# Carry box for craft and first-aid things

**Who needs it**
- People who sew, paint, do make-up or keep first-aid supplies, and move them between cupboard and table.
- They want one box with a lid, a lift-out tray and a carry handle.

**What it must hold**
- 5 kg in all, carried in one hand.
- Brushes and scissors up to 260 mm long.
- Bottles 65 mm tall, standing under the tray.
- Small things in at least three separate spaces in the tray, up to 0.8 kg, lifted out together with one hand.

**In use**
- The tray's contents can be seen with the box shut. The body has a bright, solid colour.
- The lid stays open by itself. The open box stands on a level table, even when empty.
- One finger opens the closure, with 20 N at most. It must not open or rattle while the box is carried.
- All four fingers fit the carry handle: at least 100 mm wide.
- It can be locked with a small luggage padlock with a 4 mm shackle.
- Daily use for years: 5,000 openings.

**Limits**
- Shut, with everything folded away: at most 370 mm long, 220 mm deep and 180 mm high, to fit household shelves.
- Empty mass: 700 g at most.

**Environment**
- Indoors, 5 to 40 °C.
- Cosmetic oils, water-based paints and wiping alcohol.
- It need not be watertight.

**Business**
- 100,000 a year.
- Works cost, packed: €3.00 at most.

The designer's answer:

## What the hand has to lift
The contents weigh 5 kg and I expect the box to weigh about 0.6 kg. That is 5.6 kg, or 55 N. The tray with 0.8 kg in it, plus its own weight, is taken as 10 N.

The length must take 260 mm tools, and the height must take a 65 mm bottle, a tray and a lid within 180 mm. I choose a body 330 mm long and 113.5 mm high to its rim, under a lid 53 mm high.

## Where the handle goes
One choice is a bail pivoted on the ends of the body, so that the lid carries nothing. Its grip would span about 340 mm. Loaded in the middle, it sees 55 × 340 / 4 = 4,700 N·mm, and it has to fold down across the front of the box.

A short handle in the lid spans 153 mm and sees 55 × 153 / 4 = 2,100 N·mm. It folds into a well, 2.5 mm below the lid's top, and adds no height. I take this one. The price is that hinges and latch now carry the load.

The handle's pivot is 95.5 mm in front of the hinge axis, and the latch's catch is 176.5 mm in front of it. The latch therefore takes 55 × 95.5 / 176.5 = 30 N, and the hinges take 25 N.

The grip is a channel 13 mm deep and 9 mm thick with 2.8 mm walls, which has a section modulus of about 210 mm³. That gives 2,100 / 210 = 10 MPa, or 20 MPa if a snatch doubles the load. Polypropylene yields at about 28 MPa at room temperature and about a quarter lower at 40 °C, where a snatch leaves almost no margin.

## A clear lid on a coloured body
A living hinge would save the hinge parts, but lid and body would then be one shot in one resin, and the lid must be clear while the body is not. The open moulding would also need twice the mould area. Separate lids on steel rods work, but add a bought part and an operation to a €3 box.

So the body has its own pins: 7 mm thick, moulded between round lugs. Four C-shaped knuckles on the lid snap over them. Their bore is 7.3 mm and their mouth 5.8 mm, so each must spring open by 1.2 mm. With the lid shut the mouths face up. Carrying pulls the pins down, onto closed plastic.

The lid turns 194° and its crown comes to rest on four ribs, which stand out from the tub on both sides of each hinge. A lid stopped just past upright would need a stay and could be knocked shut. This one is held open by its own weight.

The ribs are there to spare the knuckles. A hand resting on the open lid beyond a table's edge may put 10 N on it, 180 mm from the pins. Stopped on the hinges' own gussets, with a lever of 14.5 mm, the lid would pull on its knuckles with 10 × 180 / 14.5 = 124 N, which is near yield. The ribs have a lever of 36 mm, which makes it 10 × 180 / 36 = 50 N. The gussets stay 1 mm clear of the lid, so that the ribs touch first.

Clear styrenics look better, but oils and alcohol can crack them at strained snaps. I use clarified random-copolymer PP for lid and tray, and impact-copolymer PP for the coloured pieces. The clear pieces will be slightly hazy.

## A latch that pulls, and stays shut
A plain snap tab needs clearance to click in, and the lid would lift by that clearance at every step. A toggle takes up the clearance and costs two more small mouldings. I accept them.

A link hangs from a block on the body and carries a clasp, which hooks over a rib on the lid. The rib stands 1.3 mm into the shut hook: 0.3 mm takes up pivot play, and 1 mm springs the clasp. I estimate 30 to 50 N of tension.

The line of pull passes about 1.8 mm inside the upper pivot, so load on the lid presses the link against its stop. That alone is too weak. With 40 N the holding moment is 40 × 1.8 = 72 N·mm, and a finger at the tail works on about 25 mm, so 3 N would open it.

I therefore add a detent. Between the link's arms runs a 2 mm leaf with a barb, which clicks behind a tooth in the block. After rounding they overlap by about 0.9 mm. Over a 40.6 mm span the leaf strains 12 × 0.9 × 2 / 40.6² = 1.3%, a little more where the barb stiffens it. The estimated opening force rises to about 13 N.

## Tray, rim and headroom
The tray hangs by its lip on the body's rim, with 0.7 mm of gap round its walls at the top. It is 34 mm deep, which leaves 77 mm above the body's floor. One rear compartment runs the full length, and three smaller ones lie in front.

Its arch handle rises 31 mm and passes 3.6 mm under the well in the lid. An open slot below the arch lets the mould form its underside without a slide.

The lid's skirt lands on a flange outside the rim, which stands 3.5 mm up inside it. At the rear and the ends the skirt is set in 2 mm, clear of the flange's 1.5 mm edge round, so it meets flat plastic. There is no gasket, since none is asked for.

## Six mouldings, nothing bought
Thermoforming could make the tub and the lid's shell, but not the pins, knuckles and catch. Injection moulding forms them in the same shot. At an assumed 45 s cycle, 100,000 pieces take 1,250 hours, so one cavity is enough for each large piece.

- **Body:** 1.9 mm walls, 1.5° draft, parted at the flange's hem, with steps at the padlock slots, up to the axis of the hinge pins and down to the tips of the lid's stop ribs. Two side pins form the link's holes. Feet keep the sprue scar off the table.
- **Lid:** 1.6 mm walls, with 3° on the skirt and 4° on the crown. Two side pins form the knuckles.
- **Tray, carry handle and link:** straight-pull moulds. Handle and link are parted through their pegs.
- **Clasp:** two side pins for its holes, and a slide behind the hook's bead.

Every pivot is a snap and the tray just rests on the rim, so there are no screws, rods or springs to buy.

## Order of assembly
1. Snap the clasp onto the link, then press the link up into the body's block.
2. Put the carry handle into the lid tilted, one peg first, and spring its legs together for the other.
3. Hold the lid in its open position and press it down onto the hinge pins.
4. Lower the tray in.

## Check against the brief
- **Size:** met. 330 mm long, 201 mm from the lid's stop ribs to the shut clasp, 163 mm high, against 370, 220 and 180 mm.
- **Mass:** met, at about 600 g against 700 g.
- **260 mm tools:** met. Both the tub's floor and the rear compartment are just over 300 mm long.
- **65 mm bottles:** met, with 76 mm over the pad in the middle of the floor.
- **Tray:** four spaces, met. Lifting 0.8 kg is to be tested; the arch sees about 4.4 MPa.
- **5 kg carried:** to be tested. The grip has margin in a steady carry; a snatch at 40 °C has to be worked out with the load spread over the hand, and the grip thickened if it stays near yield. The lid round the pegs and the latch need a trial.
- **Handle width:** met, at 126 mm against 100 mm.
- **Contents visible, solid-coloured body:** met; the clear lid has a smoky tint, and the body is pink.
- **Lid stays open:** met, resting at 194°.
- **Open box stands when empty:** to be tested. I estimate that it tips at 12° without the tray.
- **Opening force, staying shut, no rattle:** to be tested. Friction could move the force between 10 and 17 N. PP creeps, so the clasp's pull must also be measured after long storage shut at 40 °C.
- **Padlock:** to be tested. With the hem running on in front of the slots, lid ledge and flange would be 15 mm thick together, too much for short shackles. So the hem is cut away there, over 16 mm, which leaves 9 + 1.9 = 10.9 mm. The shackle still needs more than that inside; common 4 mm padlocks have to be tried on it, and the flange is a little softer there.
- **5,000 openings:** to be tested, above all on the detent.
- **Temperature and chemicals:** to be tested. The clear grade is least tough at 5 °C.
- **€3.00:** not costed. One resin family, no bought parts and snap assembly serve it. Resin, machine time, assembly and packing have to be added up before release.

Weak spots still open:
- The raised grip leaves 25 mm over the lid's top, and the tray's arch only 21 mm over the tray. Both are tight for large fingers. If large hands don't fit, the handle's legs must grow longer, its well reach further forward and the arch's bar become slimmer.
- The open lid hangs clear of the table. Pressing on it can rock the empty box back; the rear feet already stand at the edge of the floor, so the stop ribs should be thickened and run down to the table as feet.
- Under full load the lid's ends may lift by about 1.5 mm, still within the 3.5 mm rim. A snatch could make it 3 mm, so the carrying trial must include one.
- The shut tray can lift 1 mm at the rear and 2.4 mm at the front. If it rattles, the lid's braces and ledge must come closer to it.
- Boxes do not stack well: the front feet barely catch the flat of the lid below. The brief doesn't ask for stacking, so I leave this.

One needs a trial before release: about 25 N on the open lid beyond a table's edge puts 25 × 180 / 36 = 125 N on the knuckles and still brings them near yield, and strained knuckles could later drop a loaded box. Before that trial the knuckles, 1.85 mm thick round the pin, must be thickened; the stop ribs already meet the crown's wall close to its bevel, so they can gain little lever. The crown's wall, where it meets the stop ribs, is to be tested with them.

design.py (build123d, millimetres) builds the pieces and their assembly, and ends with product, the parts list, where each made piece names the folder of its shop programs. Its other words: bodies: what moves as one, the first standing still; joins: how the copies of a body hold; joints: a tree, each at 0 in the pose drawn; holds_by: the pair that keeps a setting, or hand, or load; stops: copies that meet at the end of a range; order: each copy with the way it comes from, and how far; show: about six seconds of the product at work; comes_out: pulls right out; carries: the load of its use; yearly: how many are made in a year; spec: the ratings, loads, sizes and flows of such a product.

FILE: design.py
"""Craft box: a tub, a hinged lid with a folding handle, a lift-out tray and a toggle latch, all moulded in PP."""
from math import cos, radians, sqrt, tan

from build123d import *


# x runs from the hinges to the latch, y along the box.
WALL, LID_WALL, TRAY_WALL, DRAFT = 1.9, 1.6, 1.5, 1
PLAY = 0.3  # on the diameter of each pivot, and beside the link's arms
SIDES = (-1, 1)
PAST = 5  # how far a cut runs past what it cuts

# Base
TUB_W, TUB_L, TUB_R, TUB_DRAFT, FLOOR_R = 158, 312, 14, 1.5, 2.5
RIM_Z, FLANGE_Z, HEM_Z, FLANGE_ROUND = 113.5, 110, 104, 1.5
REAR, FRONT, LENGTH, CORNER_R = -88, 90, 330, 23  # outline of the flange
MIDDLE = (REAR + FRONT) / 2
NOSE_X = 92  # the flange is wider at the latch
SCALLOP_X, SCALLOP_Y, SCALLOP_R, SCALLOP_BLEND = 86, 99, 140, 60  # thumb room under the lid's edge
GRIP_WAVE = [(0, 6.5), (12, 7.5), (24, 6), (38, 6.5), (54, 3), (65, 0)]  # end grips: from the middle, depth under the hem
LOCK_X, LOCK_Y, LOCK_W, LOCK_L, LOCK_ROOM = 83.5, 45, 7, 10, 16  # padlock slots, and the gap in the hem in front of each
NOTCH_X, NOTCH_L, NOTCH_R = 83, 60, 2.5
BLOCK_L, BLOCK_Z, BLOCK_CHEEK, BLOCK_LEAN = 40, 93, 3, 0.5
BLOCK_TOP = [(84, FLANGE_Z), (85, 111.5), (87.3, 111.5), (87.5, 108.5), (90, 108.5), (90.2, 106), (NOSE_X, 106)]  # its ridge locates the shut lid
FOOT_D, FOOT_T, FOOT_H, FOOT_DRAFT, FOOT_PITCH = 11, 1.5, 2, 5, (136, 268)  # rings, wide apart against the weight of the open lid
MID_FOOT_H, MID_FOOT_PITCH = 1.5, 90  # two lower feet, on which a loaded floor settles

# Hinges
HINGE_X, HINGE_Z, HINGE_Y, LUG_PITCH = -94.5, 113, 92, 27
LUG_D, LUG_T, LUG_ROUND, PIN_D, KNUCKLE_D = 13, 4, 1, 7, 11
MOUTH, KNUCKLE_WRAP = 5.8, 220  # a knuckle's mouth faces up when the lid is shut, away from the load
GUSSET_T, GUSSET_Z, GUSSET_GAP, CORE_T = 2, 84, 1, 2.4
KNUCKLE_GAP = 0.6  # at each end, since base and lid shrink differently
RELIEF_L, RELIEF_H = 2 * LUG_PITCH + LUG_T + 2, 11  # the skirt is cut away at each hinge
LID_OPEN = 194
STOP_Y, STOP_Z, STOP_ON = 37, 60, (30, 38)  # ribs that stop the open lid: from a hinge's middle, their foot on the tub, and the heights on the crown that they meet

# Lid, with heights from its rim
SEAT = 2  # at the rear and the ends the skirt stands this far in, on the flat of the flange
SKIRT_H, SKIRT_DRAFT, SHOULDER_R = 20, 3, 3
CROWN_REAR, CROWN_FRONT, CROWN_L, CROWN_R, CROWN_H, CROWN_DRAFT = -80, 77, 310, 18, 53, 4
BEVEL_H, BEVEL_ANGLE, BEVEL_R = 9, 50, 10
RECESS_X, RECESS_L, LEDGE_H, POCKET_L, EYE_X, EYE_W = 83.2, 58, 9, 12, 83, 6
CATCH_X, CATCH_T, CATCH_L, CATCH_H = 82, 2, 44, 14  # 1.3 into the shut hook: 0.3 takes up play, 1 springs the clasp
WELL_REAR, WELL_FRONT, WELL_L, WELL_R, WELL_REAR_R, WELL_ROUND = -5, 56, 154, 20, 2.5, 0.6
WELL_FLOOR = [(28, 41.2), (46, 33)]  # it dips at the front for the fingers
LID_RIB_T, LID_RIB_H, LID_RIB_Y = 1.2, 14, (66, 74)  # they lead the handle's pull past its bearings to the rear wall
BRACE_X, BRACE_T, BRACE_PITCH, BRACE_GAP = -75.2, 1.6, 17, 1  # two braces behind each knuckle, which end just over the tray's lip and keep it down
GATE_D, GATE_H, LID_GATE_X = 6, 0.6, 10  # the pad opposite a gate
DIMPLE_D, DIMPLE_H = 4, 1.2  # where a sprue is drilled off

# Carry handle
PIVOT_X, PIVOT_H, HANDLE_L, HANDLE_T, HANDLE_BAR = MIDDLE, 46, 152.6, 9, 13
HANDLE_REACH, HANDLE_R, HANDLE_WALL, HANDLE_RIB, HANDLE_RIB_PITCH = 45, 21, 2.8, 1.6, 20
PEG_D, PEG_L, BARB_D, BARB_TIP, BARB_L = 6, 2.6, 7.2, 5, 6
PEG_CORE, HANDLE_RIBS, LEG_RIB_X, HANDLE_ROUND = 1.8, 6, (9, 23), 2
BEARING_ROUND = 1.2  # in the corners where a peg's bearing cuts the floor of the well
HANDLE_HANG = 270 - LID_OPEN  # it hangs plumb from the open lid
HANDLE_SWING = 101  # from the floor of the well to its rear edge

# Tray
TRAY_GAP, TRAY_H, TRAY_DRAFT, TRAY_LIP, TRAY_FLOOR_R = 0.7, 34, 2, 4, 2.2
TRAY_TOP = RIM_Z + TRAY_WALL
DIVIDER_T, DIVIDER_DRAFT, DIVIDER_X, DIVIDER_Y, SLOT_X = 1.2, 0.6, -11, 51, 8
ARCH_X = (DIVIDER_X + SLOT_X) / 2
ARCH_H, ARCH_T, ARCH_BAR, ARCH_R, ARCH_ROUND, ARCH_LEAN, ARCH_FOOT = 31, 8.5, 10, 17, 3, 6, 11
ARCH_EDGE = 0.6  # the round on the edges that the fingers lift
BUTTON_D, BUTTON_H, BUTTON_DOWN = 4.5, 0.3, 7  # under each foot of the arch; low enough to strip from the mould
TRAY_GATE, TRAY_LIFT = (-2, -62), 60

# Latch. Link and clasp are drawn lying along x, with the side that faces out on the open latch up.
LINK_X, LINK_Z, LINK_L, LINK_LEAN = 87.5, 98, 20.5, 3.5
STUD_D, STUD_L, STUD_LEAD = 4, 3, 0.6
STUD_HOLE = STUD_D + PLAY
THROAT, THROAT_FLARE = 3.4, 12  # the upper studs snap up into the block, through throats that face away from the load
RAMP, RAMP_FROM = 27, 2.6  # a ramp in each cheek leads a lower stud in, and runs out short of its hole
ARM_W, ARM_T, BAR_FROM, BAR_TO, BAR_T = 8, 3.4, 15, 23, 2.2
HEEL_FROM, HEEL_TO = 7, 10.3  # along the arm: the heel that stops the link on the tub's wall
# Detent: the crossbar's lip is a leaf between the arms, and a barb on it clicks behind a tooth under the block
LEAF_FROM, LEAF_T = 11, 2
DETENT_X, DETENT_L, DETENT_H, DETENT_BITE, DETENT_ROUND = -1.5, 10, 1.5, 1.2, 0.4
DETENT_HOLD, DETENT_LEAD, KEEPER_T = 54, 32, 2  # the slopes that hold it and that lead it in
CLASP_L, CLASP_T, CHEEK_T, CLASP_ROUND = 54, 2.2, 2.8, 2
CLASP_BACK = [(-7.8, -7.3), (24, -6.5), (47.3, -0.5)]
CHEEK_EDGE = [(-10.8, 1.5), (5, 7.5), (21.5, 0), (42, 3.2), (45, 12.5), (47.5, 12.5)]  # the tail is a little short, to turn clear of the link
HOOK_X, HOOK_R, BEAD_Z, BEAD_D, BEAD_L = 45, 7, 10.7, 3.4, 40
CLASP_HANG = 3.5  # its weight hangs it at about this angle
# With the link swung out the hook passes over the catch. Pressed home, the clasp's pull passes 1.8 inside the upper studs,
# and the detent clicks in. About 13 N at the clasp's tail frees it.
LINK_OUT, CLASP_OVER, CLASP_SHUT = 48, 147.5, 175
LINK_SWING, CLASP_SWING = [0, 157], [-6.5, 177]  # from stop to stop


def slope(angle):
    return tan(radians(angle))


def pad(x0, x1, length, z0, z1, angle=DRAFT, r=0, y=0):
    """A block with draft: full size at z0, smaller at z1."""
    with BuildPart() as part:
        with BuildSketch(Plane(((x0 + x1) / 2, y, z0), (1, 0, 0), (0, 0, z1 - z0))) as plan:
            Rectangle(x1 - x0, length)
            if r:
                fillet(plan.vertices(), r)
        extrude(amount=abs(z1 - z0), taper=angle)
    return part.part


def rib(profile, length, parting, y=0, angle=DRAFT):
    """A side profile (x, z) that is `length` thick at the parting, with draft above and below it."""
    box = profile.bounding_box()
    with BuildPart() as part:
        for z in (min(box.min.Y, parting) - 1, max(box.max.Y, parting) + 1):
            add(pad(box.min.X - PAST, box.max.X + PAST, length, parting, z, angle, y=y))
        with BuildSketch(Plane.XZ.offset(-y)):
            add(profile)
        extrude(amount=length, both=True, mode=Mode.INTERSECT)
    return part.part


def rod(x, z, d, y0, y1, lead=0):
    """A cylinder along y, with a lead-in at y1."""
    with BuildPart() as part:
        with BuildSketch(Plane((x, y0, z), (1, 0, 0), (0, y1 - y0, 0))):
            Circle(d / 2)
        extrude(amount=abs(y1 - y0))
        if lead:
            chamfer(part.faces().sort_by_distance((x, y1, z))[0].edges(), lead)
    return part.part


def gate_pad(x, y, z, way):
    """The round pad on the wall opposite a gate; `way` is +1 if it stands up."""
    return Solid.make_cone(GATE_D / 2, GATE_D / 2 - GATE_H, GATE_H, Plane((x, y, z), z_dir=(0, 0, way)))


def dimple(x, y, z, way):
    """The hollow that is left where a sprue is drilled off; `way` is +1 if it points up."""
    return Solid.make_cone(DIMPLE_D / 2, 0, DIMPLE_H, Plane((x, y, z), z_dir=(0, 0, way)))


def tub(inset, top, bottom, angle, round_=0):
    """The tub's outline, inset, from top down to bottom."""
    with BuildPart() as part:
        add(pad(inset - TUB_W / 2, TUB_W / 2 - inset, TUB_L - 2 * inset, top, bottom, angle, TUB_R - inset))
        if round_:
            fillet(part.edges().group_by(Axis.Z)[0], round_)
    return part.part


def tub_x(z):
    """The outside of the tub's front wall at that height."""
    return TUB_W / 2 - (FLANGE_Z - z) * slope(TUB_DRAFT)


def skirt_x(height):
    """The outside of the lid's rear skirt at that height."""
    return REAR + SEAT + height * slope(SKIRT_DRAFT)


def opened(x, height):
    """Where that place on the shut lid lies when the lid is right open."""
    arm = Vector(x - HINGE_X, FLANGE_Z + height - HINGE_Z).rotate(Axis.Z, LID_OPEN)
    return HINGE_X + arm.X, HINGE_Z + arm.Y


def flange():
    """The base's flange with its turned-down hem, standing on z = 0."""
    with BuildSketch() as plan:
        with Locations((MIDDLE, 0)):
            RectangleRounded(FRONT - REAR, LENGTH, CORNER_R)
        Rectangle(NOSE_X, 2 * SCALLOP_Y, align=(Align.MIN, Align.CENTER))
        with Locations([(SCALLOP_X + SCALLOP_R, s * SCALLOP_Y) for s in SIDES]):
            Circle(SCALLOP_R, mode=Mode.SUBTRACT)
        fillet([v for v in plan.vertices() if v.X > SCALLOP_X and abs(v.Y) < LENGTH / 2 - CORNER_R - 1], SCALLOP_BLEND)
        with Locations((NOSE_X, 0)):
            Rectangle(2 * (NOSE_X - NOTCH_X), NOTCH_L, mode=Mode.SUBTRACT)
        fillet(plan.vertices().filter_by_position(Axis.Y, -NOTCH_L / 2, NOTCH_L / 2), NOTCH_R)
    with BuildPart() as part:
        extrude(plan.sketch, FLANGE_Z - HEM_Z, taper=DRAFT)
        fillet(part.edges().group_by(Axis.Z)[-1], FLANGE_ROUND)
        with BuildSketch():
            offset(plan.sketch, -WALL)
        extrude(amount=FLANGE_Z - HEM_Z - WALL, taper=DRAFT, mode=Mode.SUBTRACT)
    return part.part


def hinge():
    """Three round lugs on gussets, and the pin between them, about y = 0."""
    under, reach = FLANGE_Z - WALL / 2, LUG_D / 2 - 0.2
    with BuildSketch() as square:
        with Locations((HINGE_X, HINGE_Z)):
            Rectangle(2 * LUG_D, 2 * LUG_D)
    with BuildSketch() as gusset:  # its rear edge stays just clear of the open lid
        Polygon((HINGE_X - reach, HINGE_Z), *[opened(skirt_x(h) - GUSSET_GAP, h) for h in (RELIEF_H, SKIRT_H - SHOULDER_R)],
                (WALL / 2 - tub_x(GUSSET_Z), GUSSET_Z), (WALL / 2 - TUB_W / 2, under), (REAR + 2 * WALL, under),
                (HINGE_X + reach, HINGE_Z), align=None)
    with BuildPart() as lug:
        add(rod(HINGE_X, HINGE_Z, LUG_D, -LUG_T / 2 - 0.1, LUG_T / 2 + 0.1))
        fillet(lug.edges().filter_by(GeomType.CIRCLE), LUG_ROUND)
        add(rib(square.sketch, LUG_T, HINGE_Z), mode=Mode.INTERSECT)
        add(rib(gusset.sketch, GUSSET_T, HINGE_Z))
    with BuildPart() as part:
        add(rod(HINGE_X, HINGE_Z, PIN_D, -LUG_PITCH, LUG_PITCH))
        # The pin is cored from below
        add(pad(HINGE_X - CORE_T / 2, HINGE_X + CORE_T / 2, 3 * LUG_PITCH, HINGE_Z - PIN_D / 2, HINGE_Z + CORE_T / 2), mode=Mode.SUBTRACT)
        with GridLocations(0, LUG_PITCH, 1, 3):
            add(lug.part)
    return part.part


def foot(height):
    """A ring that hangs under the tub's floor."""
    lean, top = height * slope(FOOT_DRAFT), (Align.CENTER, Align.CENTER, Align.MAX)
    with BuildPart() as ring:
        with Locations((0, 0, FOOT_H)):
            Cone(FOOT_D / 2 - lean, FOOT_D / 2, height, align=top)
            Cone(FOOT_D / 2 - FOOT_T + lean, FOOT_D / 2 - FOOT_T, height, align=top, mode=Mode.SUBTRACT)
    return ring.part


def keeper():
    """The detent's tooth, hanging in the latch block and tied back to the tub's wall by a rib."""
    tip = Vector(DETENT_X + DETENT_BITE / slope(DETENT_HOLD), DETENT_H - DETENT_BITE - LEAF_FROM).rotate(Axis.Z, LINK_LEAN)
    x, z = LINK_X + tip.X, LINK_Z + tip.Y
    top, half = FLANGE_Z - WALL, KEEPER_T / 2
    back = (x - half, z + half * slope(DETENT_HOLD - LINK_LEAN))
    front = (x + half, z + half * slope(DETENT_LEAD))
    lean = (top - z) * slope(DRAFT / 2)
    with BuildSketch() as tooth:
        Polygon((x, z), front, (x + half + lean, top), (x - half - lean, top), back, align=None)
        fillet(tooth.vertices().sort_by(Axis.Y)[0], DETENT_ROUND)
    with BuildPart() as part:
        add(rib(tooth.sketch, DETENT_L, top))
        add(pad((TUB_W - WALL) / 2, x, WALL, top, back[1] + 1, DRAFT / 2))
    return part.part


def make_base():
    with BuildSketch() as grip:
        with BuildLine():
            wave = [(MIDDLE + s * x, HEM_Z - depth) for s in SIDES for x, depth in GRIP_WAVE[::s] if x or s > 0]
            Spline(wave)
            Line(wave[0], wave[-1])
        make_face()
    back = (TUB_W - WALL) / 2
    with BuildSketch() as stop:  # its rear edge meets the crown of the open lid
        Polygon((REAR + WALL / 2, FLANGE_Z - WALL / 2), *[opened(CROWN_REAR + h * slope(CROWN_DRAFT), h) for h in STOP_ON],
                (WALL / 2 - tub_x(STOP_Z), STOP_Z), (-back, FLANGE_Z - WALL / 2), align=None)
    with BuildSketch() as block:
        Polygon((back, FLANGE_Z), (back, BLOCK_Z), (NOSE_X - BLOCK_LEAN, BLOCK_Z), *BLOCK_TOP[::-1], align=None)
    with BuildPart() as base:
        add(Pos(0, 0, HEM_Z) * flange())
        add([rib(grip.sketch, WALL, HEM_Z, s * (LENGTH - WALL) / 2) for s in SIDES])
        add(tub(0, FLANGE_Z, FOOT_H, TUB_DRAFT, FLOOR_R))
        add(pad(-TUB_W / 2, TUB_W / 2, TUB_L, FLANGE_Z, RIM_Z, r=TUB_R))
        with GridLocations(*FOOT_PITCH, 2, 2):
            add(foot(FOOT_H))
        with GridLocations(0, MID_FOOT_PITCH, 1, 2):
            add(foot(MID_FOOT_H))
        with GridLocations(0, 2 * HINGE_Y, 1, 2):
            add(hinge())
        add([rib(stop.sketch, GUSSET_T, FLANGE_Z, s * HINGE_Y + k * STOP_Y, DRAFT / 2) for s in SIDES for k in SIDES])
        # Latch block, hollow from below, with a keyhole in each side for the link
        add(rib(block.sketch, BLOCK_L, HEM_Z))
        for x, z in ((BLOCK_TOP[2][0], FLANGE_Z), BLOCK_TOP[-3], BLOCK_TOP[-1]):
            add(pad(TUB_W / 2, x - WALL, BLOCK_L - 2 * BLOCK_CHEEK, BLOCK_Z, z - WALL), mode=Mode.SUBTRACT)
        add(rod(LINK_X, LINK_Z, STUD_HOLE, -BLOCK_L / 2, BLOCK_L / 2), mode=Mode.SUBTRACT)
        neck = LINK_Z - sqrt(STUD_HOLE**2 - THROAT**2) / 2
        mouth = THROAT / 2 + (neck - BLOCK_Z) * slope(THROAT_FLARE)
        add(pad(LINK_X - mouth, LINK_X + mouth, BLOCK_L + PAST, BLOCK_Z, LINK_Z, THROAT_FLARE), mode=Mode.SUBTRACT)
        add(keeper())
        # Padlock slots; the hem is cut away in front of them, for short shackles
        with GridLocations(0, 2 * LOCK_Y, 1, 2):
            add(pad(LOCK_X - LOCK_W / 2, LOCK_X + LOCK_W / 2, LOCK_L, FLANGE_Z, HEM_Z), mode=Mode.SUBTRACT)
            add(pad(LOCK_X, NOSE_X + PAST, LOCK_ROOM, HEM_Z, FLANGE_Z - WALL), mode=Mode.SUBTRACT)
        add(tub(WALL, RIM_Z, FOOT_H + WALL, TUB_DRAFT, FLOOR_R - WALL), mode=Mode.SUBTRACT)
        add(gate_pad(0, 0, FOOT_H + WALL, 1))
        add(dimple(0, 0, FOOT_H, 1), mode=Mode.SUBTRACT)
    return base.part


def well(grow):
    """The handle's well in the top of the lid; grown by a wall, its underside."""
    (x0, z0), (x1, z1) = WELL_FLOOR
    with BuildPart() as part:
        with BuildSketch(Plane((0, 0, CROWN_H), (1, 0, 0), (0, 0, -1))) as plan:
            with Locations(((WELL_REAR + WELL_FRONT) / 2, 0)):
                Rectangle(WELL_FRONT - WELL_REAR + 2 * grow, WELL_L + 2 * grow)
            fillet(plan.vertices().group_by(Axis.X)[-1], WELL_R + grow)
            fillet(plan.vertices().group_by(Axis.X)[0], WELL_REAR_R + grow)
        extrude(amount=CROWN_H - z1 + grow + 1, taper=DRAFT)
        with BuildSketch(Plane.XZ):
            Polygon((REAR, z0 - grow), (x0, z0 - grow), (x1, z1 - grow), (FRONT, z1 - grow), (FRONT, CROWN_H), (REAR, CROWN_H), align=None)
        extrude(amount=WELL_L, both=True, mode=Mode.INTERSECT)
        floor = [e for f in part.faces() if f.normal_at().Z < -0.5 for e in f.edges()]
        fillet([e for e in floor if floor.count(e) == 1], WELL_ROUND + grow)
    return part.part


def lid_body(inset):
    """The lid as a solid; inset by a wall, the room inside it."""
    knee = CROWN_H - BEVEL_H - inset / 2
    with BuildPart() as crown:
        add(pad(CROWN_REAR + inset, CROWN_FRONT - inset, CROWN_L - 2 * inset, 0, knee, CROWN_DRAFT, CROWN_R - inset))
        extrude(crown.faces().sort_by(Axis.Z)[-1], CROWN_H - inset - knee, taper=BEVEL_ANGLE)
        fillet([e for e in crown.edges() if abs(e.center().Z - knee) < 0.1], BEVEL_R - inset)
        add(well(inset), mode=Mode.SUBTRACT)
    with BuildPart() as body:
        add(pad(REAR + SEAT + inset, FRONT - inset, LENGTH - 2 * (SEAT + inset), 0, SKIRT_H - inset, SKIRT_DRAFT, CORNER_R - SEAT - inset))
        fillet(body.edges().group_by(Axis.Z)[-1], SHOULDER_R - inset)
        # A recess for the clasp, and a pocket over each padlock slot
        add(pad(RECESS_X - inset - SKIRT_H * slope(DRAFT), FRONT + PAST, RECESS_L + 2 * inset, SKIRT_H, 0), mode=Mode.SUBTRACT)
        for y, length in ((0, RECESS_L), (-LOCK_Y, POCKET_L), (LOCK_Y, POCKET_L)):
            add(pad(WELL_FRONT, FRONT + PAST, length + 2 * inset, SKIRT_H, LEDGE_H - inset, y=y), mode=Mode.SUBTRACT)
        add(crown.part)
    return body.part


def peg_slot(side):
    """A peg's bearing: closed above, and open below, where the handle lies on the floor of the well."""
    with BuildSketch() as slot:
        with Locations((PIVOT_X, PIVOT_H - HANDLE_T / 2)):
            SlotCenterToCenter(HANDLE_T, PEG_D + PLAY, rotation=90)
    width, low, y = 2 * LID_WALL + BEARING_ROUND, PIVOT_H - HANDLE_T, side * (WELL_L + LID_WALL) / 2
    with BuildPart() as part:
        add(rib(slot.sketch, width + 1, low, y))
        add(pad(PIVOT_X - PEG_D / 2 - PLAY, PIVOT_X + PEG_D / 2 + PLAY, width, low, CROWN_H, DRAFT / 2, BEARING_ROUND, y), mode=Mode.INTERSECT)
    return part.part

def make_lid():
    axis = Vector(HINGE_X, HINGE_Z - FLANGE_Z)
    bore = (PIN_D + PLAY) / 2
    lips = [axis + (s * MOUTH / 2, sqrt(bore**2 - MOUTH**2 / 4)) for s in SIDES]
    with BuildSketch() as knuckle:
        with BuildLine():
            arc = CenterArc(axis, KNUCKLE_D / 2, -KNUCKLE_WRAP, KNUCKLE_WRAP)
            root = RELIEF_H + LID_WALL
            Polyline(arc @ 1, (skirt_x(RELIEF_H) + LID_WALL, RELIEF_H), (skirt_x(root) + LID_WALL / 2, root), (skirt_x(root), root), lips[1])
            ThreePointArc(lips[1], axis - (0, bore), lips[0])
            Line(lips[0], arc @ 0)
        make_face()
    low, shoulder, knee = TRAY_TOP + BRACE_GAP - FLANGE_Z, SKIRT_H - LID_WALL / 2, CROWN_H - BEVEL_H
    with BuildSketch() as brace:  # it runs from the knuckle under the shoulder, and fades into the crown's wall
        Polygon((HINGE_X + KNUCKLE_D / 2 + 1, low), (BRACE_X - (knee - low) * slope(DRAFT / 2), low), (BRACE_X, knee),
                (CROWN_REAR + LID_WALL, shoulder), (skirt_x(shoulder) + SHOULDER_R, shoulder),
                (skirt_x(shoulder) + LID_WALL / 2, SKIRT_H - SHOULDER_R), (skirt_x(RELIEF_H), RELIEF_H), align=None)
    with BuildPart() as room:
        add(lid_body(LID_WALL))
        top = CROWN_H - LID_WALL
        with Locations([(0, s * y) for s in SIDES for y in LID_RIB_Y]):
            add(pad(REAR, PIVOT_X + 2 * PEG_D, LID_RIB_T, top, top - LID_RIB_H), mode=Mode.SUBTRACT)
    with BuildPart() as lid:
        add(lid_body(0))
        add(room.part, mode=Mode.SUBTRACT)
        for s in SIDES:
            add(pad(REAR - PAST, REAR + PAST, RELIEF_L, 0, RELIEF_H, y=s * HINGE_Y), mode=Mode.SUBTRACT)
            for y in (s * HINGE_Y + k * LUG_PITCH / 2 for k in SIDES):
                add(rib(knuckle.sketch, LUG_PITCH - LUG_T - 2 * KNUCKLE_GAP, axis.Y, y))
                add([rib(brace.sketch, BRACE_T, knee, y + k * BRACE_PITCH / 2, DRAFT / 2) for k in SIDES])
            add(peg_slot(s), mode=Mode.SUBTRACT)
            add(pad(EYE_X - EYE_W / 2, EYE_X + EYE_W / 2, EYE_W, LEDGE_H, LEDGE_H - LID_WALL, y=s * LOCK_Y), mode=Mode.SUBTRACT)
        # The catch rib, which the clasp hooks over
        add(pad(CATCH_X - CATCH_T / 2, CATCH_X + CATCH_T / 2, CATCH_L, LEDGE_H, CATCH_H))
        fillet(lid.edges(Select.LAST).filter_by(Axis.Y).group_by(Axis.Z)[-1], CATCH_T / 3)
        floor = WELL_FLOOR[0][1]
        add(gate_pad(LID_GATE_X, 0, floor - LID_WALL, -1))
        add(dimple(LID_GATE_X, 0, floor, -1), mode=Mode.SUBTRACT)
    return lid.part

def handle_loop(outer, inner, z0, z1):
    """A closed loop round the handle's pivot, between two distances in from its outline; narrower at z1."""
    inner -= abs(z1 - z0) * slope(DRAFT)
    with BuildPart() as part:
        for inset, ends, mode in ((outer, (z0, z1), Mode.ADD), (inner, (z1, z0), Mode.SUBTRACT)):
            add(pad(inset - HANDLE_REACH, HANDLE_REACH - inset, HANDLE_L - 2 * inset, *ends, r=HANDLE_R - inset), mode=mode)
    return part.part


def make_handle():
    """Lying folded, with its pivot on the y axis."""
    half = HANDLE_T / 2
    with BuildPart() as channel:  # cored from below and ribbed
        add(handle_loop(HANDLE_WALL, HANDLE_BAR - HANDLE_WALL, -half, half - HANDLE_WALL))
        add(pad(-HANDLE_REACH, -HANDLE_WALL / 2, HANDLE_L, half, -half), mode=Mode.SUBTRACT)
        with GridLocations(0, HANDLE_RIB_PITCH, 1, HANDLE_RIBS):
            add(pad(0, HANDLE_REACH, HANDLE_RIB, half, -half), mode=Mode.SUBTRACT)
        add([pad(x - HANDLE_RIB / 2, x + HANDLE_RIB / 2, HANDLE_L, half, -half) for x in LEG_RIB_X], mode=Mode.SUBTRACT)
    with BuildPart() as handle:
        add([handle_loop(0, HANDLE_BAR, 0, s * half) for s in SIDES])
        fillet(handle.edges().group_by(Axis.Z)[-1], HANDLE_ROUND)
        fillet(handle.edges().group_by(Axis.Z)[0], HANDLE_ROUND / 2)
        with BuildSketch(Plane.XZ):  # each leg ends in a round hub
            with Locations((HANDLE_REACH / 2, 0)):
                SlotCenterToCenter(HANDLE_REACH, HANDLE_T)
            Rectangle(2 * HANDLE_REACH, 2 * HANDLE_T, align=(Align.MIN, Align.CENTER))
        extrude(amount=HANDLE_L, both=True, mode=Mode.INTERSECT)
        add(channel.part, mode=Mode.SUBTRACT)
        for s in SIDES:
            neck = s * (HANDLE_L / 2 + PEG_L)
            add(rod(0, 0, PEG_D, s * (HANDLE_L - HANDLE_WALL) / 2, neck))
            with Locations(Plane((0, neck, 0), (1, 0, 0), (0, s, 0))):
                Cone(BARB_D / 2, BARB_TIP / 2, BARB_L, align=(Align.CENTER, Align.CENTER, Align.MIN))
            # The peg is cored from below
            add(pad(-PEG_CORE / 2, PEG_CORE / 2, 2 * (BARB_L + 1), -half, PEG_CORE / 2, y=neck - s * PEG_L), mode=Mode.SUBTRACT)
    return handle.part


def arch(inset, thick, round_=0):
    """The outline of the tray's handle, inset, filled and standing on z = 0."""
    foot = DIVIDER_Y + DIVIDER_T / 2 - inset
    top = foot - (ARCH_H - inset) * slope(ARCH_LEAN)
    with BuildPart() as part:
        add(pad(ARCH_X - thick / 2, ARCH_X + thick / 2, TUB_L, 0, ARCH_H + 1))
        with BuildSketch(Plane.YZ) as side:
            Polygon((-foot, 0), (foot, 0), (top, ARCH_H - inset), (-top, ARCH_H - inset), align=None)
            fillet(side.vertices().group_by(Axis.Y)[-1], ARCH_R - inset)
        extrude(amount=TUB_W, both=True, mode=Mode.INTERSECT)
        if round_:
            fillet([e for e in part.edges() if e.center().Z > 1 and e.bounding_box().size.X < thick / 2], round_)
    return part.part


def make_tray():
    """With its top at z = 0."""
    inset = WALL + TRAY_GAP
    root = DIVIDER_T / 2 + TRAY_H * slope(DIVIDER_DRAFT)
    walls = [(DIVIDER_X - root, DIVIDER_X + root, TUB_L, 0), (DIVIDER_X - root, SLOT_X + root, 2 * (DIVIDER_Y + root), 0),
             *[(DIVIDER_X, TUB_W / 2, 2 * root, s * DIVIDER_Y) for s in SIDES]]
    with BuildPart() as compartments:
        add(tub(inset + TRAY_WALL, 0, TRAY_WALL - TRAY_H, TRAY_DRAFT))
        for x0, x1, length, y in walls:
            add(pad(x0, x1, length, -TRAY_H, 0, DIVIDER_DRAFT, y=y), mode=Mode.SUBTRACT)
    with BuildPart() as rooms:
        for room in compartments.solids():
            add(room.fillet(TRAY_FLOOR_R - TRAY_WALL, room.edges().filter_by_position(Axis.Z, -TRAY_H, -TRAY_WALL)))
    window = arch(ARCH_BAR, 2 * ARCH_T)
    with BuildPart() as grip:
        add(arch(0, ARCH_T, ARCH_ROUND))
        add(window, mode=Mode.SUBTRACT)
        # The arch is a channel, open on its inner side
        add(arch(DIVIDER_T, ARCH_T - 2 * TRAY_WALL, ARCH_ROUND - TRAY_WALL), mode=Mode.SUBTRACT)
        fillet([e for e in grip.edges() if e.center().Z > 1 and e.bounding_box().size.X < 1 and window.is_inside(e.center(), 0.01) and e.length > 2], ARCH_EDGE)
    with BuildPart() as tray:
        add(tub(inset, 0, -TRAY_H, TRAY_DRAFT, TRAY_FLOOR_R))
        with BuildSketch():
            RectangleRounded(TUB_W + 2 * (TRAY_LIP - inset), TUB_L + 2 * (TRAY_LIP - inset), TUB_R + TRAY_LIP - inset)
        extrude(amount=-TRAY_WALL)
        fillet(tray.edges().group_by(Axis.Z)[-1], TRAY_WALL / 2)
        add(rooms.part, mode=Mode.SUBTRACT)
        # An open slot under the arch, through which the mould reaches its underside
        rim = root - DIVIDER_T
        add(pad(DIVIDER_X - rim, SLOT_X + rim, 2 * (DIVIDER_Y + rim), -TRAY_H, 0, DIVIDER_DRAFT), mode=Mode.SUBTRACT)
        add(grip.part)
        # The arch's cheeks run on down the ends of the slot, and end in a round
        leg = ARCH_BAR - DIVIDER_T - ARCH_EDGE
        for s in SIDES:
            for k in SIDES:
                x = ARCH_X + k * (ARCH_T - TRAY_WALL) / 2
                cheek = pad(x - DIVIDER_T / 2, x + DIVIDER_T / 2, leg, 0, -ARCH_FOOT, DIVIDER_DRAFT, y=s * (DIVIDER_Y - leg / 2))
                add(cheek.fillet(ARCH_BAR / 2, cheek.edges().sort_by_distance((x, 0, -TRAY_H)).filter_by(Axis.X)[:1]))
            add(rod(ARCH_X, -BUTTON_DOWN, BUTTON_D, s * DIVIDER_Y, s * (DIVIDER_Y + DIVIDER_T / 2 + BUTTON_H), BUTTON_H / 2))
        add(gate_pad(*TRAY_GATE, TRAY_WALL - TRAY_H, 1))
        add(dimple(*TRAY_GATE, -TRAY_H, 1), mode=Mode.SUBTRACT)
    return tray.part


def make_link():
    """With its upper pivot on the y axis."""
    inner = BLOCK_L / 2 + PLAY
    heel = [(x, (tub_x(LINK_Z - x) - LINK_X) / cos(radians(LINK_LEAN)) - x * slope(LINK_LEAN)) for x in (HEEL_FROM, HEEL_TO)]
    with BuildSketch() as arm:
        with Locations((LINK_L / 2, 0)):
            SlotCenterToCenter(LINK_L, ARM_W)
        Polygon((0, -ARM_W / 2), *heel, (HEEL_TO + 0.5, -ARM_W / 2), align=None)
    with BuildSketch() as barb:
        Polygon((LEAF_FROM - DETENT_H, DETENT_X), (LEAF_FROM, DETENT_X - DETENT_H / slope(DETENT_LEAD)),
                (LEAF_FROM + LEAF_T / 2, DETENT_X), (LEAF_FROM, DETENT_X + DETENT_H / slope(DETENT_HOLD)), align=None)
        fillet(barb.vertices().sort_by(Axis.X)[0], DETENT_ROUND)
    with BuildPart() as link:
        for s in SIDES:
            add(rib(arm.sketch, ARM_T, 0, s * (inner + ARM_T / 2)))
            add(rod(0, 0, STUD_D, s * (inner + ARM_T / 2), s * (inner - STUD_L), STUD_LEAD))
            add(rod(LINK_L, 0, STUD_D, s * (inner + ARM_T / 2), s * (inner + ARM_T + STUD_L), STUD_LEAD))
        # The crossbar, and its lip, which a slot sets free to spring
        with Locations(((BAR_FROM + BAR_TO) / 2, 0, 0)):
            Box(BAR_TO - BAR_FROM, 2 * inner + ARM_T, BAR_T)
        add([pad(LEAF_FROM, LEAF_FROM + LEAF_T, 2 * inner + ARM_T, 0, s * ARM_W / 2, DRAFT / 2) for s in SIDES])
        add(rib(barb.sketch, DETENT_L, DETENT_X))
    return link.part


def clasp_hollow():
    """The room between the clasp's cheeks, open at the tail."""
    back = [(x, z + CLASP_T) for x, z in CLASP_BACK]
    tail, top = CHEEK_EDGE[0][0] - 2, CHEEK_EDGE[-1][1] + 1
    with BuildSketch() as side:
        with BuildLine():
            ThreePointArc(*back)
            Polyline(back[0], (tail, back[0][1]), (tail, top), (back[-1][0], top), back[-1])
        make_face()
        with Locations((HOOK_X, BEAD_Z)):
            Rectangle(HOOK_R, 4 * top, -DRAFT, (Align.MIN, Align.CENTER), mode=Mode.SUBTRACT)
        fillet(side.vertices().sort_by_distance(back[-1])[0], HOOK_R - CLASP_T - 1)
    return rib(side.sketch, CLASP_L - 2 * CHEEK_T, top)


def make_clasp():
    """With its pivot on the y axis."""
    top = CHEEK_EDGE[-1][1]
    with BuildSketch() as side:
        with BuildLine():
            ThreePointArc(*CLASP_BACK)
            Polyline(CLASP_BACK[0], *CHEEK_EDGE, CLASP_BACK[-1])
        make_face()
        for corners, r in (([CLASP_BACK[-1]], HOOK_R), ([CLASP_BACK[0], *CHEEK_EDGE[:4]], CLASP_ROUND)):
            fillet([side.vertices().sort_by_distance(corner)[0] for corner in corners], r)
    cheek = CLASP_L / 2 - CHEEK_T - (top - RAMP_FROM) * slope(DRAFT)
    flare = (top - RAMP_FROM) * slope(RAMP)
    with BuildPart() as clasp:
        add(rib(side.sketch, CLASP_L, top))
        add(clasp_hollow(), mode=Mode.SUBTRACT)
        add(rod(HOOK_X, BEAD_Z, BEAD_D, -BEAD_L / 2, BEAD_L / 2))
        add(rod(0, 0, STUD_HOLE, -CLASP_L, CLASP_L), mode=Mode.SUBTRACT)
        with BuildSketch(Plane.YZ):
            Polygon((-cheek, RAMP_FROM), (cheek, RAMP_FROM), (cheek + flare, top), (-cheek - flare, top), align=None)
        extrude(amount=STUD_HOLE / 2, both=True, mode=Mode.SUBTRACT)
    return clasp.part


LID_AT = Pos(HINGE_X, 0, HINGE_Z) * Rot(0, -LID_OPEN, 0) * Pos(-HINGE_X, 0, FLANGE_Z - HINGE_Z)
LID_UP = Vector(0, 0, 1).rotate(Axis.Y, -LID_OPEN)
HANDLE_AT = LID_AT * Pos(PIVOT_X, 0, PIVOT_H) * Rot(0, -HANDLE_HANG, 0)
LINK_AT = Pos(LINK_X, 0, LINK_Z) * Rot(0, 90 - LINK_LEAN, 0)
CLASP_AT = LINK_AT * Pos(LINK_L, 0, 0) * Rot(0, LINK_LEAN - CLASP_HANG, 0)

if __name__ == "__main__":
    assembly = Compound(children=[
        Location() * make_base(),  # Base-1
        LID_AT * make_lid(),  # Lid-1
        HANDLE_AT * make_handle(),  # Carry handle-1
        Pos(0, 0, TRAY_TOP) * make_tray(),  # Tray-1
        LINK_AT * make_link(),  # Latch link-1
        CLASP_AT * make_clasp(),  # Latch clasp-1
    ])

PINK = "#fa96d7 plastic"
product = {
    "name": "Craft box with lift-out tray",
    "yearly": 100000,
    "pieces": {
        "Base": {"folder": "base", "material": "PP", "finish": PINK},
        # Lid and tray are a clarified random copolymer and the pink pieces an impact copolymer
        "Lid": {"folder": "lid", "material": "PP", "finish": "clear #44586a plastic"},
        "Carry handle": {"folder": "carry_handle", "material": "PP", "finish": PINK},
        "Tray": {"folder": "tray", "material": "PP", "finish": "clear"},
        "Latch link": {"folder": "latch_link", "material": "PP", "finish": PINK},
        "Latch clasp": {"folder": "latch_clasp", "material": "PP", "finish": PINK},
    },
    "bodies": {"base": ["Base-1"], "lid": ["Lid-1"], "handle": ["Carry handle-1"], "tray": ["Tray-1"], "link": ["Latch link-1"], "clasp": ["Latch clasp-1"]},
    # Each snap is a pivot: once snapped in, it is captive and turns freely
    "joins": [["Lid-1", "Base-1", "snap"], ["Carry handle-1", "Lid-1", "snap"], ["Latch link-1", "Base-1", "snap"], ["Latch clasp-1", "Latch link-1", "snap"]],
    "joints": [
        {"name": "lid", "type": "hinge", "on": "base", "moves": "lid", "at": [HINGE_X, 0, HINGE_Z], "axis": [0, 1, 0], "range": [0, LID_OPEN], "holds_by": "hand"},
        {"name": "handle", "type": "hinge", "on": "lid", "moves": "handle", "at": list(HANDLE_AT.position), "axis": [0, -1, 0], "range": [-HANDLE_HANG, HANDLE_SWING - HANDLE_HANG], "holds_by": "hand"},
        {"name": "tray", "type": "slide", "on": "base", "moves": "tray", "at": [0, 0, TRAY_TOP], "axis": [0, 0, 1], "range": [0, TRAY_LIFT], "comes_out": True},
        {"name": "link", "type": "hinge", "on": "base", "moves": "link", "at": [LINK_X, 0, LINK_Z], "axis": [0, -1, 0], "range": LINK_SWING, "holds_by": ["Latch link-1", "Base-1"]},
        {"name": "clasp", "type": "hinge", "on": "link", "moves": "clasp", "at": list(CLASP_AT.position), "axis": [0, -1, 0], "range": CLASP_SWING, "holds_by": "hand"},
    ],
    "stops": [
        {"joint": "lid", "at": 0, "between": ["Lid-1", "Base-1"]},
        {"joint": "lid", "at": LID_OPEN, "between": ["Lid-1", "Base-1"]},
        {"joint": "handle", "at": -HANDLE_HANG, "between": ["Carry handle-1", "Lid-1"]},
        {"joint": "handle", "at": HANDLE_SWING - HANDLE_HANG, "between": ["Carry handle-1", "Lid-1"]},
        {"joint": "tray", "at": 0, "between": ["Tray-1", "Base-1"]},
        {"joint": "link", "at": 0, "between": ["Latch link-1", "Base-1"]},
    ],
    "order": [
        {"put": ["Base-1"]},
        {"group": "latch", "steps": [{"put": ["Latch link-1"]}, {"put": ["Latch clasp-1"], "from": [-1, 0, 0], "travel": 15}]},
        {"put": ["@latch"], "from": [0, 0, -1], "travel": 15},
        # The handle goes in tilted, one peg first; its legs are then sprung together for the other peg
        {"group": "lid", "steps": [{"put": ["Lid-1"]}, {"put": ["Carry handle-1"], "from": list(LID_UP), "travel": 20}]},
        {"put": ["@lid"], "from": list(-LID_UP), "travel": 25},
        {"put": ["Tray-1"], "from": [0, 0, 1], "travel": 40},
    ],
    "show": [
        {"move": {"tray": TRAY_LIFT}, "seconds": 0.8},
        {"move": {"tray": 0}, "seconds": 0.7},
        {"move": {"lid": LID_OPEN, "handle": -HANDLE_HANG}, "seconds": 1.6},
        {"move": {"link": LINK_OUT}, "seconds": 0.4},
        {"move": {"clasp": CLASP_OVER}, "seconds": 0.9},
        {"move": {"link": 0, "clasp": CLASP_SHUT}, "seconds": 0.7},
        {"move": {"handle": 90 - HANDLE_HANG}, "seconds": 0.9},
    ],
    "spec": {"size": [None, LENGTH, None], "grams": 600},
    "carries": [{"on": ["Base-1"], "newtons": 50}, {"on": ["Tray-1"], "newtons": 10}],
}
